**Upright freezer rack for 16 deep-well plates**

**Who and why**
- Laboratories keep sealed deep-well plates in upright freezers. They need a rack that fills a shelf tightly and gives up any one plate quickly.

**What it must do**
- Hold 16 plates with the ANSI/SLAS 1 footprint, 127.76 × 85.48 mm, from 14.4 to 44.3 mm high. A full plate weighs 300 g.
- Let a user take out any plate on the bench, without tools and without moving another plate.
- Leave at least 2 mm for frost at each long side of a plate.
- Keep every plate in when the rack is tipped 30° while carried.

**Fit**
- Racks stand side by side on a flat freezer shelf. Each has a space 440 mm deep, 155 mm wide and 225 mm high.
- Either end of the rack may face the door, and only that end can be reached.
- Empty mass: 2.6 kg at most.

**Loads and environment**
- The user draws the rack out with one gloved hand, 90 mm wide. A frozen-in rack may need a 200 N tug, which must leave no lasting bend.
- -80 °C in use; 121 °C in the autoclave.
- Washed with water and wiped with 70% ethanol. Melt water must run out.

**Business**
- 1,000 racks a year.
- Factory cost: 80 dollars at most.
- The maker is a sheet-metal shop. Its folding machines can't press a fold flat, and it has one hand welder, so most joints must not need him.

The designer's answer:

**What the brief comes down to**

Sixteen full plates weigh 48 N. With a rack of about 23 N, the user moves some 70 N. The hard case is the frozen-in tug. Ice is unpredictable, so I size the pull for the full 200 N.

**Decisions**

1. **Four columns, four rows, plates narrow end first.** With their long sides along the rack, four plates alone measure 4 × 127.76 = 511 mm, over the 440 mm available. Two columns of eight need 8 × 44.3 = 354 mm of height, over 225 mm. Four by four, narrow end first, gives a body of 372.7 × 140 × 187.8 mm.

2. **Open pigeon-holes, not drawers.** A drawer for each row would work from the freezer door, but it moves three other plates with the one wanted. It also adds a second set of walls. Fixed compartments open on the long side release one plate at a time.

3. **Stainless steel 304, bare and passivated.** Polypropylene is brittle at -80 °C, and moulds for it are hard to repay at 1,000 a year. Plates would rub through paint on mild steel, and melt water would rust it. Bare 304 also saves a coating step.

4. **Sheet of 0.5 mm, except the ends.** The shell, dividers and shelves weigh about 1.7 kg. At 1 mm they would take the rack to about 4 kg. A 3 N plate on a 0.5 mm shelf, taken as a strip 91.3 mm long between its flanges, sags about 0.11 mm. The end walls are 1 mm because the handles pull on them: bending stress goes with 1/t², so 0.5 mm would see four times as much.

5. **Twelve short shelves with flanges.** Three long shelves slotted through the dividers would be fewer pieces, but slots offer no lapped faces to spot weld, and the hand welder would have to join every crossing. Each short shelf has 10 mm flanges turned down, so plates slide on a flat face.

6. **Compartment size.** A column pitch of 92.8 mm leaves 92.3 mm between walls. Shelf flanges and handle studs cut this to 90.5 mm at the worst compartment. A row pitch of 46.2 mm leaves 45.7 mm of height in all four rows.

7. **One loose rod bars each column.** A hinged door needs a latch and frees all sixteen plates at once. A level rod along each row has no weight to keep it in, and needs the rack's length beside it to come out. An upright 3 mm rod drops through the top and three shelves and ends 4.6 mm above the floor, so it bars even a 14.4 mm plate. Its short leg drops into a second hole 20 mm away; without it the head could swing past the front and catch the next rack. The bends land on the hole rims, which are the stop.

8. **A finger hole behind each plate.** A plate against the back lies about 11 mm inside the front, with roughly 3 mm at its sides: no room for fingers. A 30 mm hole lets a finger push it 25 mm, until it stands 14 mm proud.

9. **Folding handles at both ends.** The space allows only (440 − 372.7) / 2 = 33.7 mm at each end, so a fixed bow of 4 mm wire would leave under 30 mm for gloved fingers. A grip hole in the end wall would open on to a plate about 3 mm behind it. A hanging wire bail keeps the length to 391 mm and gives 41 mm of finger room when swung out. A crank in its legs holds the bar 4 mm off the wall for a fingertip.

10. **Handle wire of 4 mm, cold drawn, 690 MPa at yield.** With 200 N spread over a 90 mm hand and the 116 mm bar taken as simply supported, the moment is 100 × (58 − 22.5) = 3,550 N·mm. Divided by 6.28 mm³, that is 565 MPa. The same sum gives 1,340 MPa for 3 mm wire.

11. **Posts beside the middle shelf.** Two posts carry each bail. Their studs sit 4.1 mm above the middle shelf, which braces the wall. Each post takes 100 N and pries about its upper edge, so its stud sees 100 × 5.5 / 2.5 = 220 N. A weld all round with a 0.5 mm throat then carries 220 / (π × 3 × 0.5) = 47 MPa.

12. **A teardrop hem on the top's front edge.** It gives hands a round edge. Since the shop can't press a fold flat, the hem is 2 mm deep and its leg ramps up at 18° to the roof. A lifted top-row plate is led under it instead of catching.

**Making**

- **Shell:** laser cut, hemmed and folded. Its legs, 139 and 140 mm, are shorter than its 187.8 mm back.
- **End walls and dividers:** laser cut, with three folded flanges each. The back flange stops 3 mm short of the wall's top and bottom.
- **Shelves:** 12,000 a year justify a progressive die. I estimate 1.15 dollars each with the tool's share, against 1.42 by laser, still to be confirmed.
- **Rods and handles:** CNC wire bending, with straights between the bends.
- **Posts:** milled from bar, cross drilled and tumbled.
- Front sheet edges are broken 0.15 mm on a belt.
- **Bought in:** sheet, coil, wire and bar only. There are no fasteners or springs.

**Assembly**

1. Slip two posts on to each bail, set their studs in a bare end wall, and TIG weld them from inside. The bail is now captive.
2. Build the grid from the left end wall: shelves, divider, shelves, and so on. Two 3 mm pins at each divider crossing set height and depth; spacer blocks do so at the end walls. Spot weld, then draw the pins.
3. Slide the shell on from the right, its hem running in the dividers' notches, and spot weld it.
4. Add the right end and spot weld it to shell and shelves. The middle shelves get seven welds at each end wall, because they take the handle's pull.
5. Wash and passivate.
6. Gauge the compartments and drop in the rods.

**Check against the brief**

- **16 plates:** met. Height is 45.7 mm for 44.3 mm; depth is about 130 mm for 127.76 mm with the rod pushed fully back.
- **Any plate, no tools, no other moved:** met by the layout, as one rod frees a column and each plate has its own compartment. Lifting the rod in gloves is to be tested.
- **Frost room:** met, (90.5 − 85.48) / 2 = 2.5 mm a side for 2 mm, at the worst compartment with the plate centred.
- **Tipped 30°:** met. The rods' weight still holds them down, and a plate pushes with only 1.5 N, against the 44 N that bends a rod's tip.
- **Space:** met, 391 × 140 × 202 mm over hanging handles and a rod parked on the top, in a space of 440 × 155 × 225 mm.
- **Either end to the door:** met, with the same bail at each end.
- **Mass:** met, 2.31 kg of the 2.6 kg allowed.
- **Gloved hand:** the bar has 104 mm of straight for 90 mm. Picking it up through a 4 mm gap is to be tested.
- **200 N tug:** the wire holds by the sum above. The end wall around the studs is to be tested; I estimate 200 MPa at 200 N, against 230 MPa at yield.
- **-80 to 121 °C, water, ethanol:** met by the material. Bleach would pit it.
- **Drainage:** to be tested. Shelves stop 2.5 mm short of the back sheet, and the hem drains through its ends and rod slots. The floor has no holes and empties over its open front edge; if water stays there, it needs some.
- **Hand welding:** met, four studs a rack out of 33 welded joints.
- **80 dollars:** not costed. Stamped shelves, spot welds and bare steel serve it, but every piece and the welding time have to be priced before release.

**Trade-offs and open points**

- The handles are for pulling only. They have no stop at 90°, and lifting by them would press the fingers against the wall. Someone will lift by them all the same, so a safe lift by the handles is a need that this design misses. A stop on the posts alone won't do, as it makes a lever of each bail. In a two-handed lift of the full rack each post would take 17.5 N some 43 mm out from the wall, and its stud would see 17.5 × 43 / 2.5 = 301 N. The end wall, at an estimated 200 MPa for 220 N on the stud, would reach about 270 MPa, over its yield of 230 MPa. Before release I have to work out the stop's shape, the posts' height and studs, and the end walls' thickness or bracing, for that lift and for a 200 N tug slanting upward, which would then lever on the posts too. The model has none of this yet. The rack is carried level, with hands under the floor.
- A seated rod's head lies only 0.8 mm above the top, awkward in gloves. This stays open: if gloved fingers can't lift it, the head has to stand higher. Rods are loose and fall out if the rack is turned over.
- A rod's tip bends for good at about 690 × 2.65 / 42 = 44 N, and the thin shelves dent if leant on.
- The lowest plates stand on the walls' feet and lean by up to 1 mm.
- Tall plates have only about 1.3 mm of height to spare for frost, once the shelf above them sags.

design.py (build123d, millimetres) builds the pieces and their assembly, and ends with product, the parts list, where each made piece names the folder of its shop programs. Its other words: bodies: what moves as one, the first standing still; joins: how the copies of a body hold; joints: a tree, each at 0 in the pose drawn; holds_by: the pair that keeps a setting, or hand, or load; stops: copies that meet at the end of a range; order: each copy with the way it comes from, and how far; show: about six seconds of the product at work; carries: the load of its use; yearly: how many are made in a year; spec: the ratings, loads, sizes and flows of such a product.

FILE: design.py
"""Upright freezer rack, four by four, for deep-well plates."""
from math import asin, atan2, cos, degrees, hypot, radians, sin, sqrt, tan

from build123d import *


# Body; every bend in sheet has an inside radius of one thickness
COLUMNS, ROWS = 4, 4
COLUMN_PITCH, ROW_PITCH, DEPTH = 92.8, 46.2, 140
SHEET, END_SHEET = 0.5, 1  # stock thicknesses
FOOT, HEM_DEPTH = SHEET + END_SHEET, 4 * SHEET  # the lowest bays begin on the walls' feet, the highest end at the hem
HEIGHT = FOOT + ROWS * ROW_PITCH - SHEET + HEM_DEPTH
FRONT = 2 * SHEET  # the hem's nose stands this far before the walls
BAY = COLUMN_PITCH - SHEET
LENGTH = COLUMNS * COLUMN_PITCH - SHEET + 2 * END_SHEET
SEAM = 2 * END_SHEET + 0.3  # the shell ends just short of the end walls' bends
SHELL_LENGTH = LENGTH - 2 * SEAM
WALL_HEIGHT, WALL_DEPTH = HEIGHT - 2 * SHEET, DEPTH - SHEET - FRONT
FLANGE = 14
CORNER_GAP = 3  # the back flanges stop short of the top and bottom ones
SLIT_LENGTH, SLIT_WIDTH, SLIT_DOWN = 12, 1.2, 7
SHELF_DEPTH = WALL_DEPTH - 2 * END_SHEET - 0.5  # clear of the back flanges
SHELF_FLANGE = 10
SHELF_CORNER = 2
EDGE_BREAK = 0.15  # chamfer on the front edges and the finger holes, not drawn
FINGER_HOLE, FINGER_UP = 30, 18  # in the back of each bay, to push its plate forward
PIN_HOLE, PIN_DOWN, PIN_YS = 3, 6, (22, DEPTH - 22)  # pins hold shelves to dividers for welding
SPOT_D, SPOT_DENT, SPOT_INSET = 2.5, 0.05, 8  # the dents that the welding electrodes leave
SPOT_YS = (12, DEPTH / 2, DEPTH - 12)  # the front row of spot welds lies behind the hem

HEM_FLAT, HEM_RAMP, HEM_ANGLE = 2.7, 3.2, 18
HEM_LAND, HEM_BEVEL = 0.1, 35  # its edge lies on the roof, bevelled so that a plate slides under it
HEM_TIP = (FRONT + HEM_FLAT + HEM_RAMP * cos(radians(HEM_ANGLE)), HEIGHT - SHEET - HEM_LAND)
NOTCH_LENGTH, NOTCH_DEPTH = 7, 2.3  # the walls clear the hem

COLUMN_XS = [(i - (COLUMNS - 1) / 2) * COLUMN_PITCH for i in range(COLUMNS)]
DIVIDER_XS = [x + (COLUMN_PITCH + SHEET) / 2 for x in COLUMN_XS[:-1]]  # their right faces
BAY_ZS = [FOOT + i * ROW_PITCH for i in range(ROWS)]
SHELF_ZS = BAY_ZS[1:]  # their upper faces
SPOT_XS = [SPOT_INSET - LENGTH / 2] + [x - SPOT_INSET for x in DIVIDER_XS + [LENGTH / 2]]
FINGER_PLACES = [(x, z + FINGER_UP) for x in COLUMN_XS for z in BAY_ZS]

# Locking rods
ROD_WIRE, WIRE_CHAMFER = 3, 0.5
ROD_LONG, ROD_HEAD, ROD_SHORT, ROD_BEND = 185, 20, 12.5, 4.5
ROD_PATH = [(0, 0, -ROD_LONG), (0, 0, 0), (-ROD_HEAD, 0, 0), (-ROD_HEAD, 0, -ROD_SHORT)]
ROD_HOLE, ROD_Y = 5, 5.5
ROD_HOLE_XS = [x - step for x in COLUMN_XS for step in (ROD_HEAD, 0)]
HEM_SLOT = ROD_HOLE + 0.5  # the rods pass the hem in open slots
# Seated, the bends of the head lie on the rims of both holes; parked, the short leg stands on the top
HEAD_RISE = ROD_BEND - sqrt((ROD_BEND - ROD_WIRE / 2) ** 2 - (ROD_BEND - ROD_HOLE / 2) ** 2)
HEAD_Z = HEIGHT + HEAD_RISE
PARK_LIFT, PARK_TURN = ROD_SHORT - HEAD_RISE, 18

# Handles: plain bails, to pull the rack by
HANDLE_WIRE, HANDLE_BEND = 4, 6
HANDLE_SPAN, HANDLE_DROP, HANDLE_PIN = 116, 40, 15
KNEE, CRANK, CRANK_ANGLE = 17, 6, 35
LOWER_KNEE = KNEE + CRANK / tan(radians(CRANK_ANGLE))
LEG_Y = HANDLE_SPAN / 2
HANDLE_LEG = [(0, LEG_Y - HANDLE_PIN, 0), (0, LEG_Y, 0), (0, LEG_Y, -KNEE),
              (CRANK, LEG_Y, -LOWER_KNEE), (CRANK, LEG_Y, -HANDLE_DROP)]
HANDLE_PATH = HANDLE_LEG + [(x, -y, z) for x, y, z in reversed(HANDLE_LEG)]

# Handle posts
POST_WIDTH, POST_HEIGHT, POST_OUT, POST_SLOPE = 9, 11, 6.8, 4.3
PIVOT_OUT, PIVOT_HOLE = 3.3, HANDLE_WIRE + 0.5
PIVOT_X, PIVOT_Y, PIVOT_Z = LENGTH / 2 + PIVOT_OUT, DEPTH / 2, 95
POST_PITCH = 97  # the handle's bends bear on the posts, which keep its legs apart under a pull
POST_YS = [PIVOT_Y - POST_PITCH / 2, PIVOT_Y + POST_PITCH / 2]
STUD_D, STUD_HOLE, STUD_UP = 3, 3.2, 3  # the stud on the post's back is welded inside the wall
STUD_LENGTH, STUD_CHAMFER = END_SHEET + 1.3, 1


def lean(out, down):
    """Lean of the handle's legs when a knee, bent about this centre, touches the wall."""
    return degrees(atan2(out, down) - asin((HANDLE_BEND + HANDLE_WIRE / 2 - PIVOT_OUT) / hypot(out, down)))


# The handle hangs with its upper knees on the wall, and swings up until the lower knees meet it
KNEE_TANGENT = HANDLE_BEND * tan(radians(CRANK_ANGLE / 2))
HANG = lean(HANDLE_BEND, KNEE - KNEE_TANGENT)
SWING = HANG + 180 + lean(HANDLE_BEND - CRANK, LOWER_KNEE + KNEE_TANGENT)


def weld_dent():
    return Solid.make_cone(SPOT_D / 2 - SPOT_DENT, SPOT_D / 2, SPOT_DENT, Plane.XY.offset(-SPOT_DENT))


def make_shell():
    """Top, back and bottom, folded from one sheet."""
    mid, bend = SHEET / 2, 1.5 * SHEET
    with BuildPart() as shell:
        with BuildSketch(Plane.YZ):
            with BuildLine():
                FilletPolyline((FRONT, mid), (DEPTH - mid, mid), (DEPTH - mid, HEIGHT - mid),
                               (FRONT, HEIGHT - mid), radius=bend)
            trace(line_width=SHEET)
        extrude(amount=SHELL_LENGTH / 2, both=True)
        with BuildSketch(Plane.YZ):
            with BuildLine():
                nose = JernArc((FRONT, HEIGHT - mid), (-1, 0), bend, 180)
                kink = nose @ 1 + Vector(HEM_FLAT, 0)
                FilletPolyline(nose @ 1, kink, kink + Vector(HEM_RAMP, 0).rotate(Axis.Z, HEM_ANGLE), radius=bend)
            trace(line_width=SHEET)
            with Locations(Location(HEM_TIP, HEM_BEVEL)):
                Rectangle(HEM_RAMP, SHEET, align=(Align.CENTER, Align.MAX), mode=Mode.SUBTRACT)
        extrude(amount=SHELL_LENGTH / 2, both=True)
        with BuildSketch(Plane.XY.offset(HEIGHT)):
            with Locations(*[(x, ROD_Y) for x in ROD_HOLE_XS]):
                Circle(ROD_HOLE / 2)
        extrude(amount=-SHEET, mode=Mode.SUBTRACT)
        with BuildSketch(Plane.XY.offset(HEIGHT - SHEET)):
            with Locations(*[(x, ROD_Y + HEM_RAMP / 2) for x in ROD_HOLE_XS]):
                SlotCenterToCenter(HEM_RAMP, HEM_SLOT, rotation=90)
        extrude(amount=-HEM_DEPTH, mode=Mode.SUBTRACT)
        with BuildSketch(Plane.XZ.offset(-DEPTH)):
            with Locations(*FINGER_PLACES):
                Circle(FINGER_HOLE / 2)
        extrude(amount=SHEET, mode=Mode.SUBTRACT)
        with Locations(*[(x, y, HEIGHT) for x in SPOT_XS for y in SPOT_YS]):
            add(weld_dent(), mode=Mode.SUBTRACT)
    return shell.part


def flanged_wall(t):
    """An upright sheet with its right face on x = 0 and three flanges toward -x."""
    mid, bend = t / 2, 1.5 * t
    with BuildPart() as wall:
        with BuildSketch(Plane.XZ):
            with BuildLine():
                FilletPolyline((-FLANGE, mid), (-mid, mid), (-mid, WALL_HEIGHT - mid),
                               (-FLANGE, WALL_HEIGHT - mid), radius=bend)
            trace(line_width=t)
        extrude(amount=-(WALL_DEPTH - 2 * t))
        with BuildSketch(Plane.XY.offset(CORNER_GAP)):  # back flange
            with BuildLine():
                FilletPolyline((-mid, WALL_DEPTH / 2), (-mid, WALL_DEPTH - mid),
                               (-FLANGE, WALL_DEPTH - mid), radius=bend)
            trace(line_width=t)
        extrude(amount=WALL_HEIGHT - 2 * CORNER_GAP)
        with Locations((-2 * t, 0, WALL_HEIGHT)):  # the top flange begins behind the hem
            Box(FLANGE, NOTCH_LENGTH, t, align=(Align.MAX, Align.MIN, Align.MAX), mode=Mode.SUBTRACT)
        with Locations(*[(-SPOT_INSET, y - FRONT, t) for y in SPOT_YS]):
            add(weld_dent(), mode=Mode.SUBTRACT)
    return wall.part


def divider_openings():
    """The notch for the hem and the holes for the welding pins."""
    with BuildSketch() as openings:
        with Locations((0, WALL_HEIGHT - NOTCH_DEPTH)):
            Rectangle(NOTCH_LENGTH, FLANGE, align=Align.MIN)
        with Locations(*[(y - FRONT, z - PIN_DOWN - SHEET) for y in PIN_YS for z in SHELF_ZS]):
            Circle(PIN_HOLE / 2)
    return openings.sketch


def end_wall_openings():
    """The slit in the front edge and the holes for the handle posts."""
    with BuildSketch() as openings:
        with Locations((0, WALL_HEIGHT - SLIT_DOWN)):
            SlotOverall(2 * SLIT_LENGTH, SLIT_WIDTH)
        with Locations(*[(y - FRONT, PIVOT_Z + STUD_UP - SHEET) for y in POST_YS]):
            Circle(STUD_HOLE / 2)
    return openings.sketch


def pierced_wall(t, openings):
    with BuildPart() as wall:
        add(flanged_wall(t))
        with BuildSketch(Plane.YZ):
            add(openings)
        extrude(amount=-FLANGE, mode=Mode.SUBTRACT)
    return wall.part


def make_divider():
    return pierced_wall(SHEET, divider_openings())


def make_right_end_wall():
    return pierced_wall(END_SHEET, end_wall_openings())


def make_left_end_wall():
    return mirror(make_right_end_wall(), Plane.YZ)


def make_shelf():
    mid, side = SHEET / 2, (BAY - SHEET) / 2
    with BuildPart() as shelf:
        with BuildSketch(Plane.XZ):
            with BuildLine():
                FilletPolyline((-side, -SHELF_FLANGE), (-side, -mid), (side, -mid),
                               (side, -SHELF_FLANGE), radius=1.5 * SHEET)
            trace(line_width=SHEET)
        extrude(amount=-SHELF_DEPTH)
        fillet(shelf.edges().filter_by(Axis.X).group_by(Axis.Z)[0], SHELF_CORNER)
        with Locations((0, ROD_Y - FRONT)):
            Hole(ROD_HOLE / 2)
        with Locations(Plane.YZ), Locations(*[(y - FRONT, -PIN_DOWN) for y in PIN_YS]):
            Hole(PIN_HOLE / 2)
    return shelf.part


def bent_wire(diameter, corners, radius):
    with BuildPart() as wire:
        with BuildLine() as path:
            FilletPolyline(*corners, radius=radius)
        with BuildSketch(Plane(corners[0], z_dir=Vector(corners[1]) - Vector(corners[0]))):
            Circle(diameter / 2)
        sweep(path=path.wire())
        chamfer([end.edge() for end in wire.faces().filter_by(GeomType.PLANE)], WIRE_CHAMFER)
    return wire.part


def make_locking_rod():
    return bent_wire(ROD_WIRE, ROD_PATH, ROD_BEND)


def make_handle():
    return bent_wire(HANDLE_WIRE, HANDLE_PATH, HANDLE_BEND)


def make_handle_post():
    """Its back lies on x = 0, the pivot level with z = 0."""
    with BuildPart() as post:
        Box(POST_OUT, POST_WIDTH, POST_HEIGHT, align=(Align.MIN, Align.CENTER, Align.CENTER))
        chamfer(post.edges().filter_by(Axis.Y).group_by(Axis.X)[-1], POST_SLOPE)
        with Locations(Plane.XZ), Locations((PIVOT_OUT, 0)):
            Hole(PIVOT_HOLE / 2)
        with BuildSketch(Plane.YZ):
            with Locations((0, STUD_UP)):
                Circle(STUD_D / 2)
        extrude(amount=-STUD_LENGTH)
        chamfer(post.faces().sort_by(Axis.X)[0].edges(), STUD_CHAMFER)
    return post.part


if __name__ == "__main__":
    divider, shelf, rod = make_divider(), make_shelf(), make_locking_rod()
    handle, post = make_handle(), make_handle_post()
    ends = [Rot(Z=turn) * Pos(LENGTH / 2, 0, 0) for turn in (0, 180)]
    assembly = Compound(children=[
        Location((0, 0, 0)) * make_shell(),  # Shell-1
        Location((-LENGTH / 2, FRONT, SHEET)) * make_left_end_wall(),  # Left end wall-1
        Location((LENGTH / 2, FRONT, SHEET)) * make_right_end_wall(),  # Right end wall-1
        *[Location((x, FRONT, SHEET)) * divider for x in DIVIDER_XS],  # Divider
        *[Location((x, FRONT, z)) * shelf for x in COLUMN_XS for z in SHELF_ZS],  # Shelf
        *[Location((x, ROD_Y, HEAD_Z)) * rod for x in COLUMN_XS[:-1]],  # Locking rod
        Location((COLUMN_XS[-1], ROD_Y, HEAD_Z + PARK_LIFT), (0, 0, -PARK_TURN)) * rod,  # Locking rod-4
        Location((PIVOT_X, PIVOT_Y, PIVOT_Z), (0, HANG, 0)) * handle,  # Handle-1
        Location((-PIVOT_X, PIVOT_Y, PIVOT_Z), (0, -HANG, 180)) * handle,  # Handle-2
        *[Pos(0, y, PIVOT_Z) * end * post for end in ends for y in POST_YS],  # Handle post
    ])

STEEL = {"material": "stainless steel 304", "finish": "stainless steel"}
WIRE_TEMPER = "cold drawn to ASTM A580 condition B, 690 MPa at yield"
WALLS = ["Left end wall-1", "Divider-1", "Divider-2", "Divider-3", "Right end wall-1"]
SHELVES = [[f"Shelf-{column * (ROWS - 1) + row}" for row in range(1, ROWS)] for column in range(COLUMNS)]
RODS = [f"Locking rod-{n}" for n in range(1, COLUMNS + 1)]
RIGHT_POSTS, LEFT_POSTS = ["Handle post-1", "Handle post-2"], ["Handle post-3", "Handle post-4"]
UP, DOWN, RIGHT, LEFT = [0, 0, 1], [0, 0, -1], [1, 0, 0], [-1, 0, 0]
ROD_OUT = ROD_LONG - HEAD_RISE
PLATE_NEWTONS, TUG_NEWTONS = 3, 200  # a full plate's weight; a tug on a frosted-in rack, which weighs 70 N full

# Where the hand takes hold
BAR_X = PIVOT_X + CRANK - HANDLE_DROP * sin(radians(HANG))
RIGHT_BAR, LEFT_BAR = ([x, PIVOT_Y, PIVOT_Z - HANDLE_DROP] for x in (BAR_X, -BAR_X))
BAY_MOUTH, BAY_BACK = ([COLUMN_XS[2], y, SHELF_ZS[1] + FINGER_UP] for y in (FRONT, DEPTH))
PLATE, PLATE_PUSH = "deep-well plate", 25  # pushed so far from the back, it stands 14 proud of its bay
SEATED_HEAD = [COLUMN_XS[2] - ROD_HEAD / 2, ROD_Y, HEAD_Z]
PARKED_HEAD = [COLUMN_XS[3] - ROD_HEAD / 2, ROD_Y + ROD_HEAD / 2 * sin(radians(PARK_TURN)), HEAD_Z + PARK_LIFT]


def rod_joint(n, lifted, after, **kept):
    """A rod only hangs in its holes: it pulls right out, and turns once its short leg is clear of the top."""
    return {"name": f"rod {n}", "type": "turn-slide", "on": "frame", "moves": f"rod {n}", "comes_out": True,
            **kept, "at": [COLUMN_XS[n - 1], ROD_Y, HEIGHT], "axis": UP, "after": after,
            "range": {"slide": [-lifted, ROD_OUT - lifted], "turn": [-180, 180]}}


def end_steps(side, wall, handle, posts, outward):
    """The posts go onto the handle's ends, and are welded to the wall while it is still bare."""
    return [{"group": f"{side} handle", "steps": [
                {"put": [handle]},
                {"put": [posts[0]], "from": [0, 1, 0], "travel": HANDLE_PIN},
                {"put": [posts[1]], "from": [0, -1, 0], "travel": HANDLE_PIN}]},
            {"group": f"{side} end", "steps": [
                {"put": [wall]},
                {"put": [f"@{side} handle"], "from": outward, "travel": 10}]}]


def act(name, grip, at, by, curve, **moves):
    return {"act": name, **moves, "from": curve[0][0], "to": curve[-1][0], "grip": grip, "at": at,
            "hold": "Shell-1", "by": by, "curve": curve, "source": "worked"}


product = {
    "name": "Upright freezer rack for 16 deep-well plates",
    "yearly": 1000,
    "pieces": {
        "Shell": {"folder": "shell", **STEEL},
        "Left end wall": {"folder": "left_end_wall", **STEEL},
        "Right end wall": {"folder": "right_end_wall", **STEEL},
        "Divider": {"folder": "divider", **STEEL},
        "Shelf": {"folder": "shelf", **STEEL},
        "Locking rod": {"folder": "locking_rod", **STEEL},
        "Handle": {"folder": "handle", **STEEL},
        "Handle post": {"folder": "handle_post", **STEEL},
    },
    "bodies": {"frame": ["Shell-1"], "right handle": ["Handle-1"], "left handle": ["Handle-2"],
               **{f"rod {n}": [rod] for n, rod in enumerate(RODS, 1)}},
    # Sheets are spot welded, three to a flange. The middle shelves take the handles' pull, and have seven at the
    # end walls: one in the middle, one 11 to each side of a post, and one 22 inward of it
    "joins": [
        *[[wall, "Shell-1", "weld"] for wall in WALLS],
        *[[shelf, wall, "weld"] for i, column in enumerate(SHELVES) for shelf in column for wall in WALLS[i:i + 2]],
        # Each stud is TIG welded all round, on the wall's inner face
        *[[post, WALLS[-1], "weld"] for post in RIGHT_POSTS],
        *[[post, WALLS[0], "weld"] for post in LEFT_POSTS],
    ],
    "joints": [
        {"name": "right handle", "type": "hinge", "on": "frame", "moves": "right handle", "holds_by": "hand",
         "at": [PIVOT_X, PIVOT_Y, PIVOT_Z], "axis": [0, -1, 0], "range": [0, SWING]},
        {"name": "left handle", "type": "hinge", "on": "frame", "moves": "left handle", "holds_by": "hand",
         "at": [-PIVOT_X, PIVOT_Y, PIVOT_Z], "axis": [0, 1, 0], "range": [0, SWING]},
        # Seated rods are taken out before a plate moves; the handles move with them in place
        *[rod_joint(n, 0, {f"rod {n}.slide": PARK_LIFT}, loose=True) for n in (1, 2, 3)],
        # The parked rod, as loose as the others, lifts at any angle and needs turning only to go down
        rod_joint(4, PARK_LIFT, {"rod 4.turn": PARK_TURN}, holds_by="hand"),
    ],
    "stops": [
        *[{"joint": "right handle", "at": at, "between": ["Handle-1", WALLS[-1]]} for at in (0, SWING)],
        *[{"joint": "left handle", "at": at, "between": ["Handle-2", WALLS[0]]} for at in (0, SWING)],
        *[{"joint": f"rod {n}.slide", "at": 0, "between": [RODS[n - 1], "Shell-1"]} for n in (1, 2, 3)],
        {"joint": "rod 4.slide", "at": -PARK_LIFT, "between": [RODS[3], "Shell-1"]},
    ],
    "order": [
        *end_steps("left", WALLS[0], "Handle-2", LEFT_POSTS, LEFT),
        *end_steps("right", WALLS[-1], "Handle-1", RIGHT_POSTS, RIGHT),
        # The grid is pinned and welded while it is open at front and back; spacer blocks set it at the end walls
        {"put": ["@left end"]},
        *[{"put": copies, "from": RIGHT, "travel": 2 * FLANGE}
          for column, divider in zip(SHELVES, WALLS[1:-1]) for copies in (column, [divider])],
        {"put": SHELVES[-1], "from": RIGHT, "travel": 2 * FLANGE},
        {"put": ["Shell-1"], "from": RIGHT, "travel": LENGTH},
        {"put": ["@right end"], "from": RIGHT, "travel": 2 * FLANGE},
        {"put": RODS, "from": UP, "travel": ROD_LONG},
    ],
    "show": [
        {"move": {"right handle": 90}, "seconds": 1},
        {"move": {"rod 4.turn": PARK_TURN}, "seconds": 0.5},
        {"move": {"rod 4.slide": -PARK_LIFT}, "seconds": 0.5},
        {"move": {"rod 3.slide": ROD_OUT}, "seconds": 1.5},
        {"move": {"rod 3.slide": 0}, "seconds": 1.5},
        {"move": {"right handle": 0}, "seconds": 1},
    ],
    "carries": [{"on": sum(SHELVES, []), "newtons": COLUMNS * (ROWS - 1) * PLATE_NEWTONS}],
    "spec": {
        "size": [391, DEPTH, 202],
        "grams": 2310, "range_c": [-80, 121], "meets": ["water", "ethanol", "autoclave"],
        # The tug runs along the handle's legs, here as it hangs, and out of the wall at its posts
        "loads": [{"on": "Handle-1", "newtons": TUG_NEWTONS, "way": DOWN, "at": RIGHT_BAR},
                  *[{"on": post, "newtons": TUG_NEWTONS / 2, "way": RIGHT, "at": [PIVOT_X, y, PIVOT_Z]}
                    for post, y in zip(RIGHT_POSTS, POST_YS)]],
        "acts": [
            # Either end may face the freezer's door
            *[act(f"raise the {side} handle", handle, bar, [[handle, post] for post in posts],
                  [[0, 0.01], [45, 0.11], [90, 0.15]], joint=f"{side} handle")
              for side, handle, bar, posts in (("left", "Handle-2", LEFT_BAR, LEFT_POSTS),
                                               ("right", "Handle-1", RIGHT_BAR, RIGHT_POSTS))],
            # The full rack; the peak is an estimate for breaking the frost
            act("draw the rack out", "Handle-1", RIGHT_BAR, ["friction on the freezer shelf", "ice"],
                [[0, 0], [2, 35], [6, 20], [LENGTH / 2, 20]], mate="freezer shelf"),
            # The empty rack; it is carried level, with the hands under its floor
            act("lift", "Shell-1", [0, FRONT, 0], ["weight"], [[0, 0], [2, 23], [100, 23]], mate="bench"),
            act("pull a rod", RODS[2], SEATED_HEAD, [[RODS[2], "Shell-1"]],
                [[0, 0.12], [ROD_OUT, 0.12]], joint="rod 3.slide"),
            # A finger through the back brings the plate out far enough to be pinched
            act("push a plate forward", PLATE, BAY_BACK, ["friction of the plate on the shelf"],
                [[0, 0], [1, 1.2], [3, 0.9], [PLATE_PUSH, 0.9]], mate=PLATE),
            act("take a plate out", PLATE, BAY_MOUTH, ["friction of the plate on the shelf"],
                [[0, 0], [1, 1.2], [3, 0.9], [DEPTH - PLATE_PUSH, 0.9]], mate=PLATE),
            act("put a plate in", PLATE, BAY_MOUTH, ["friction of the plate on the shelf", "the back stops it"],
                [[0, 0.9], [DEPTH - 2, 0.9], [DEPTH - 1, 5]], mate=PLATE),
            act("refit a rod", RODS[2], SEATED_HEAD, [[RODS[2], "Shell-1"]],
                [[ROD_OUT, -0.12], [0, -0.12]], joint="rod 3.slide"),
            act("turn the parked rod", RODS[3], PARKED_HEAD, [[RODS[3], "Shell-1"]],
                [[0, 0.7], [PARK_TURN, 0.7]], joint="rod 4.turn"),
            act("seat the parked rod", RODS[3], PARKED_HEAD, [[RODS[3], "Shell-1"]],
                [[0, -0.12], [-PARK_LIFT, -0.12]], joint="rod 4.slide"),
        ],
    },
}
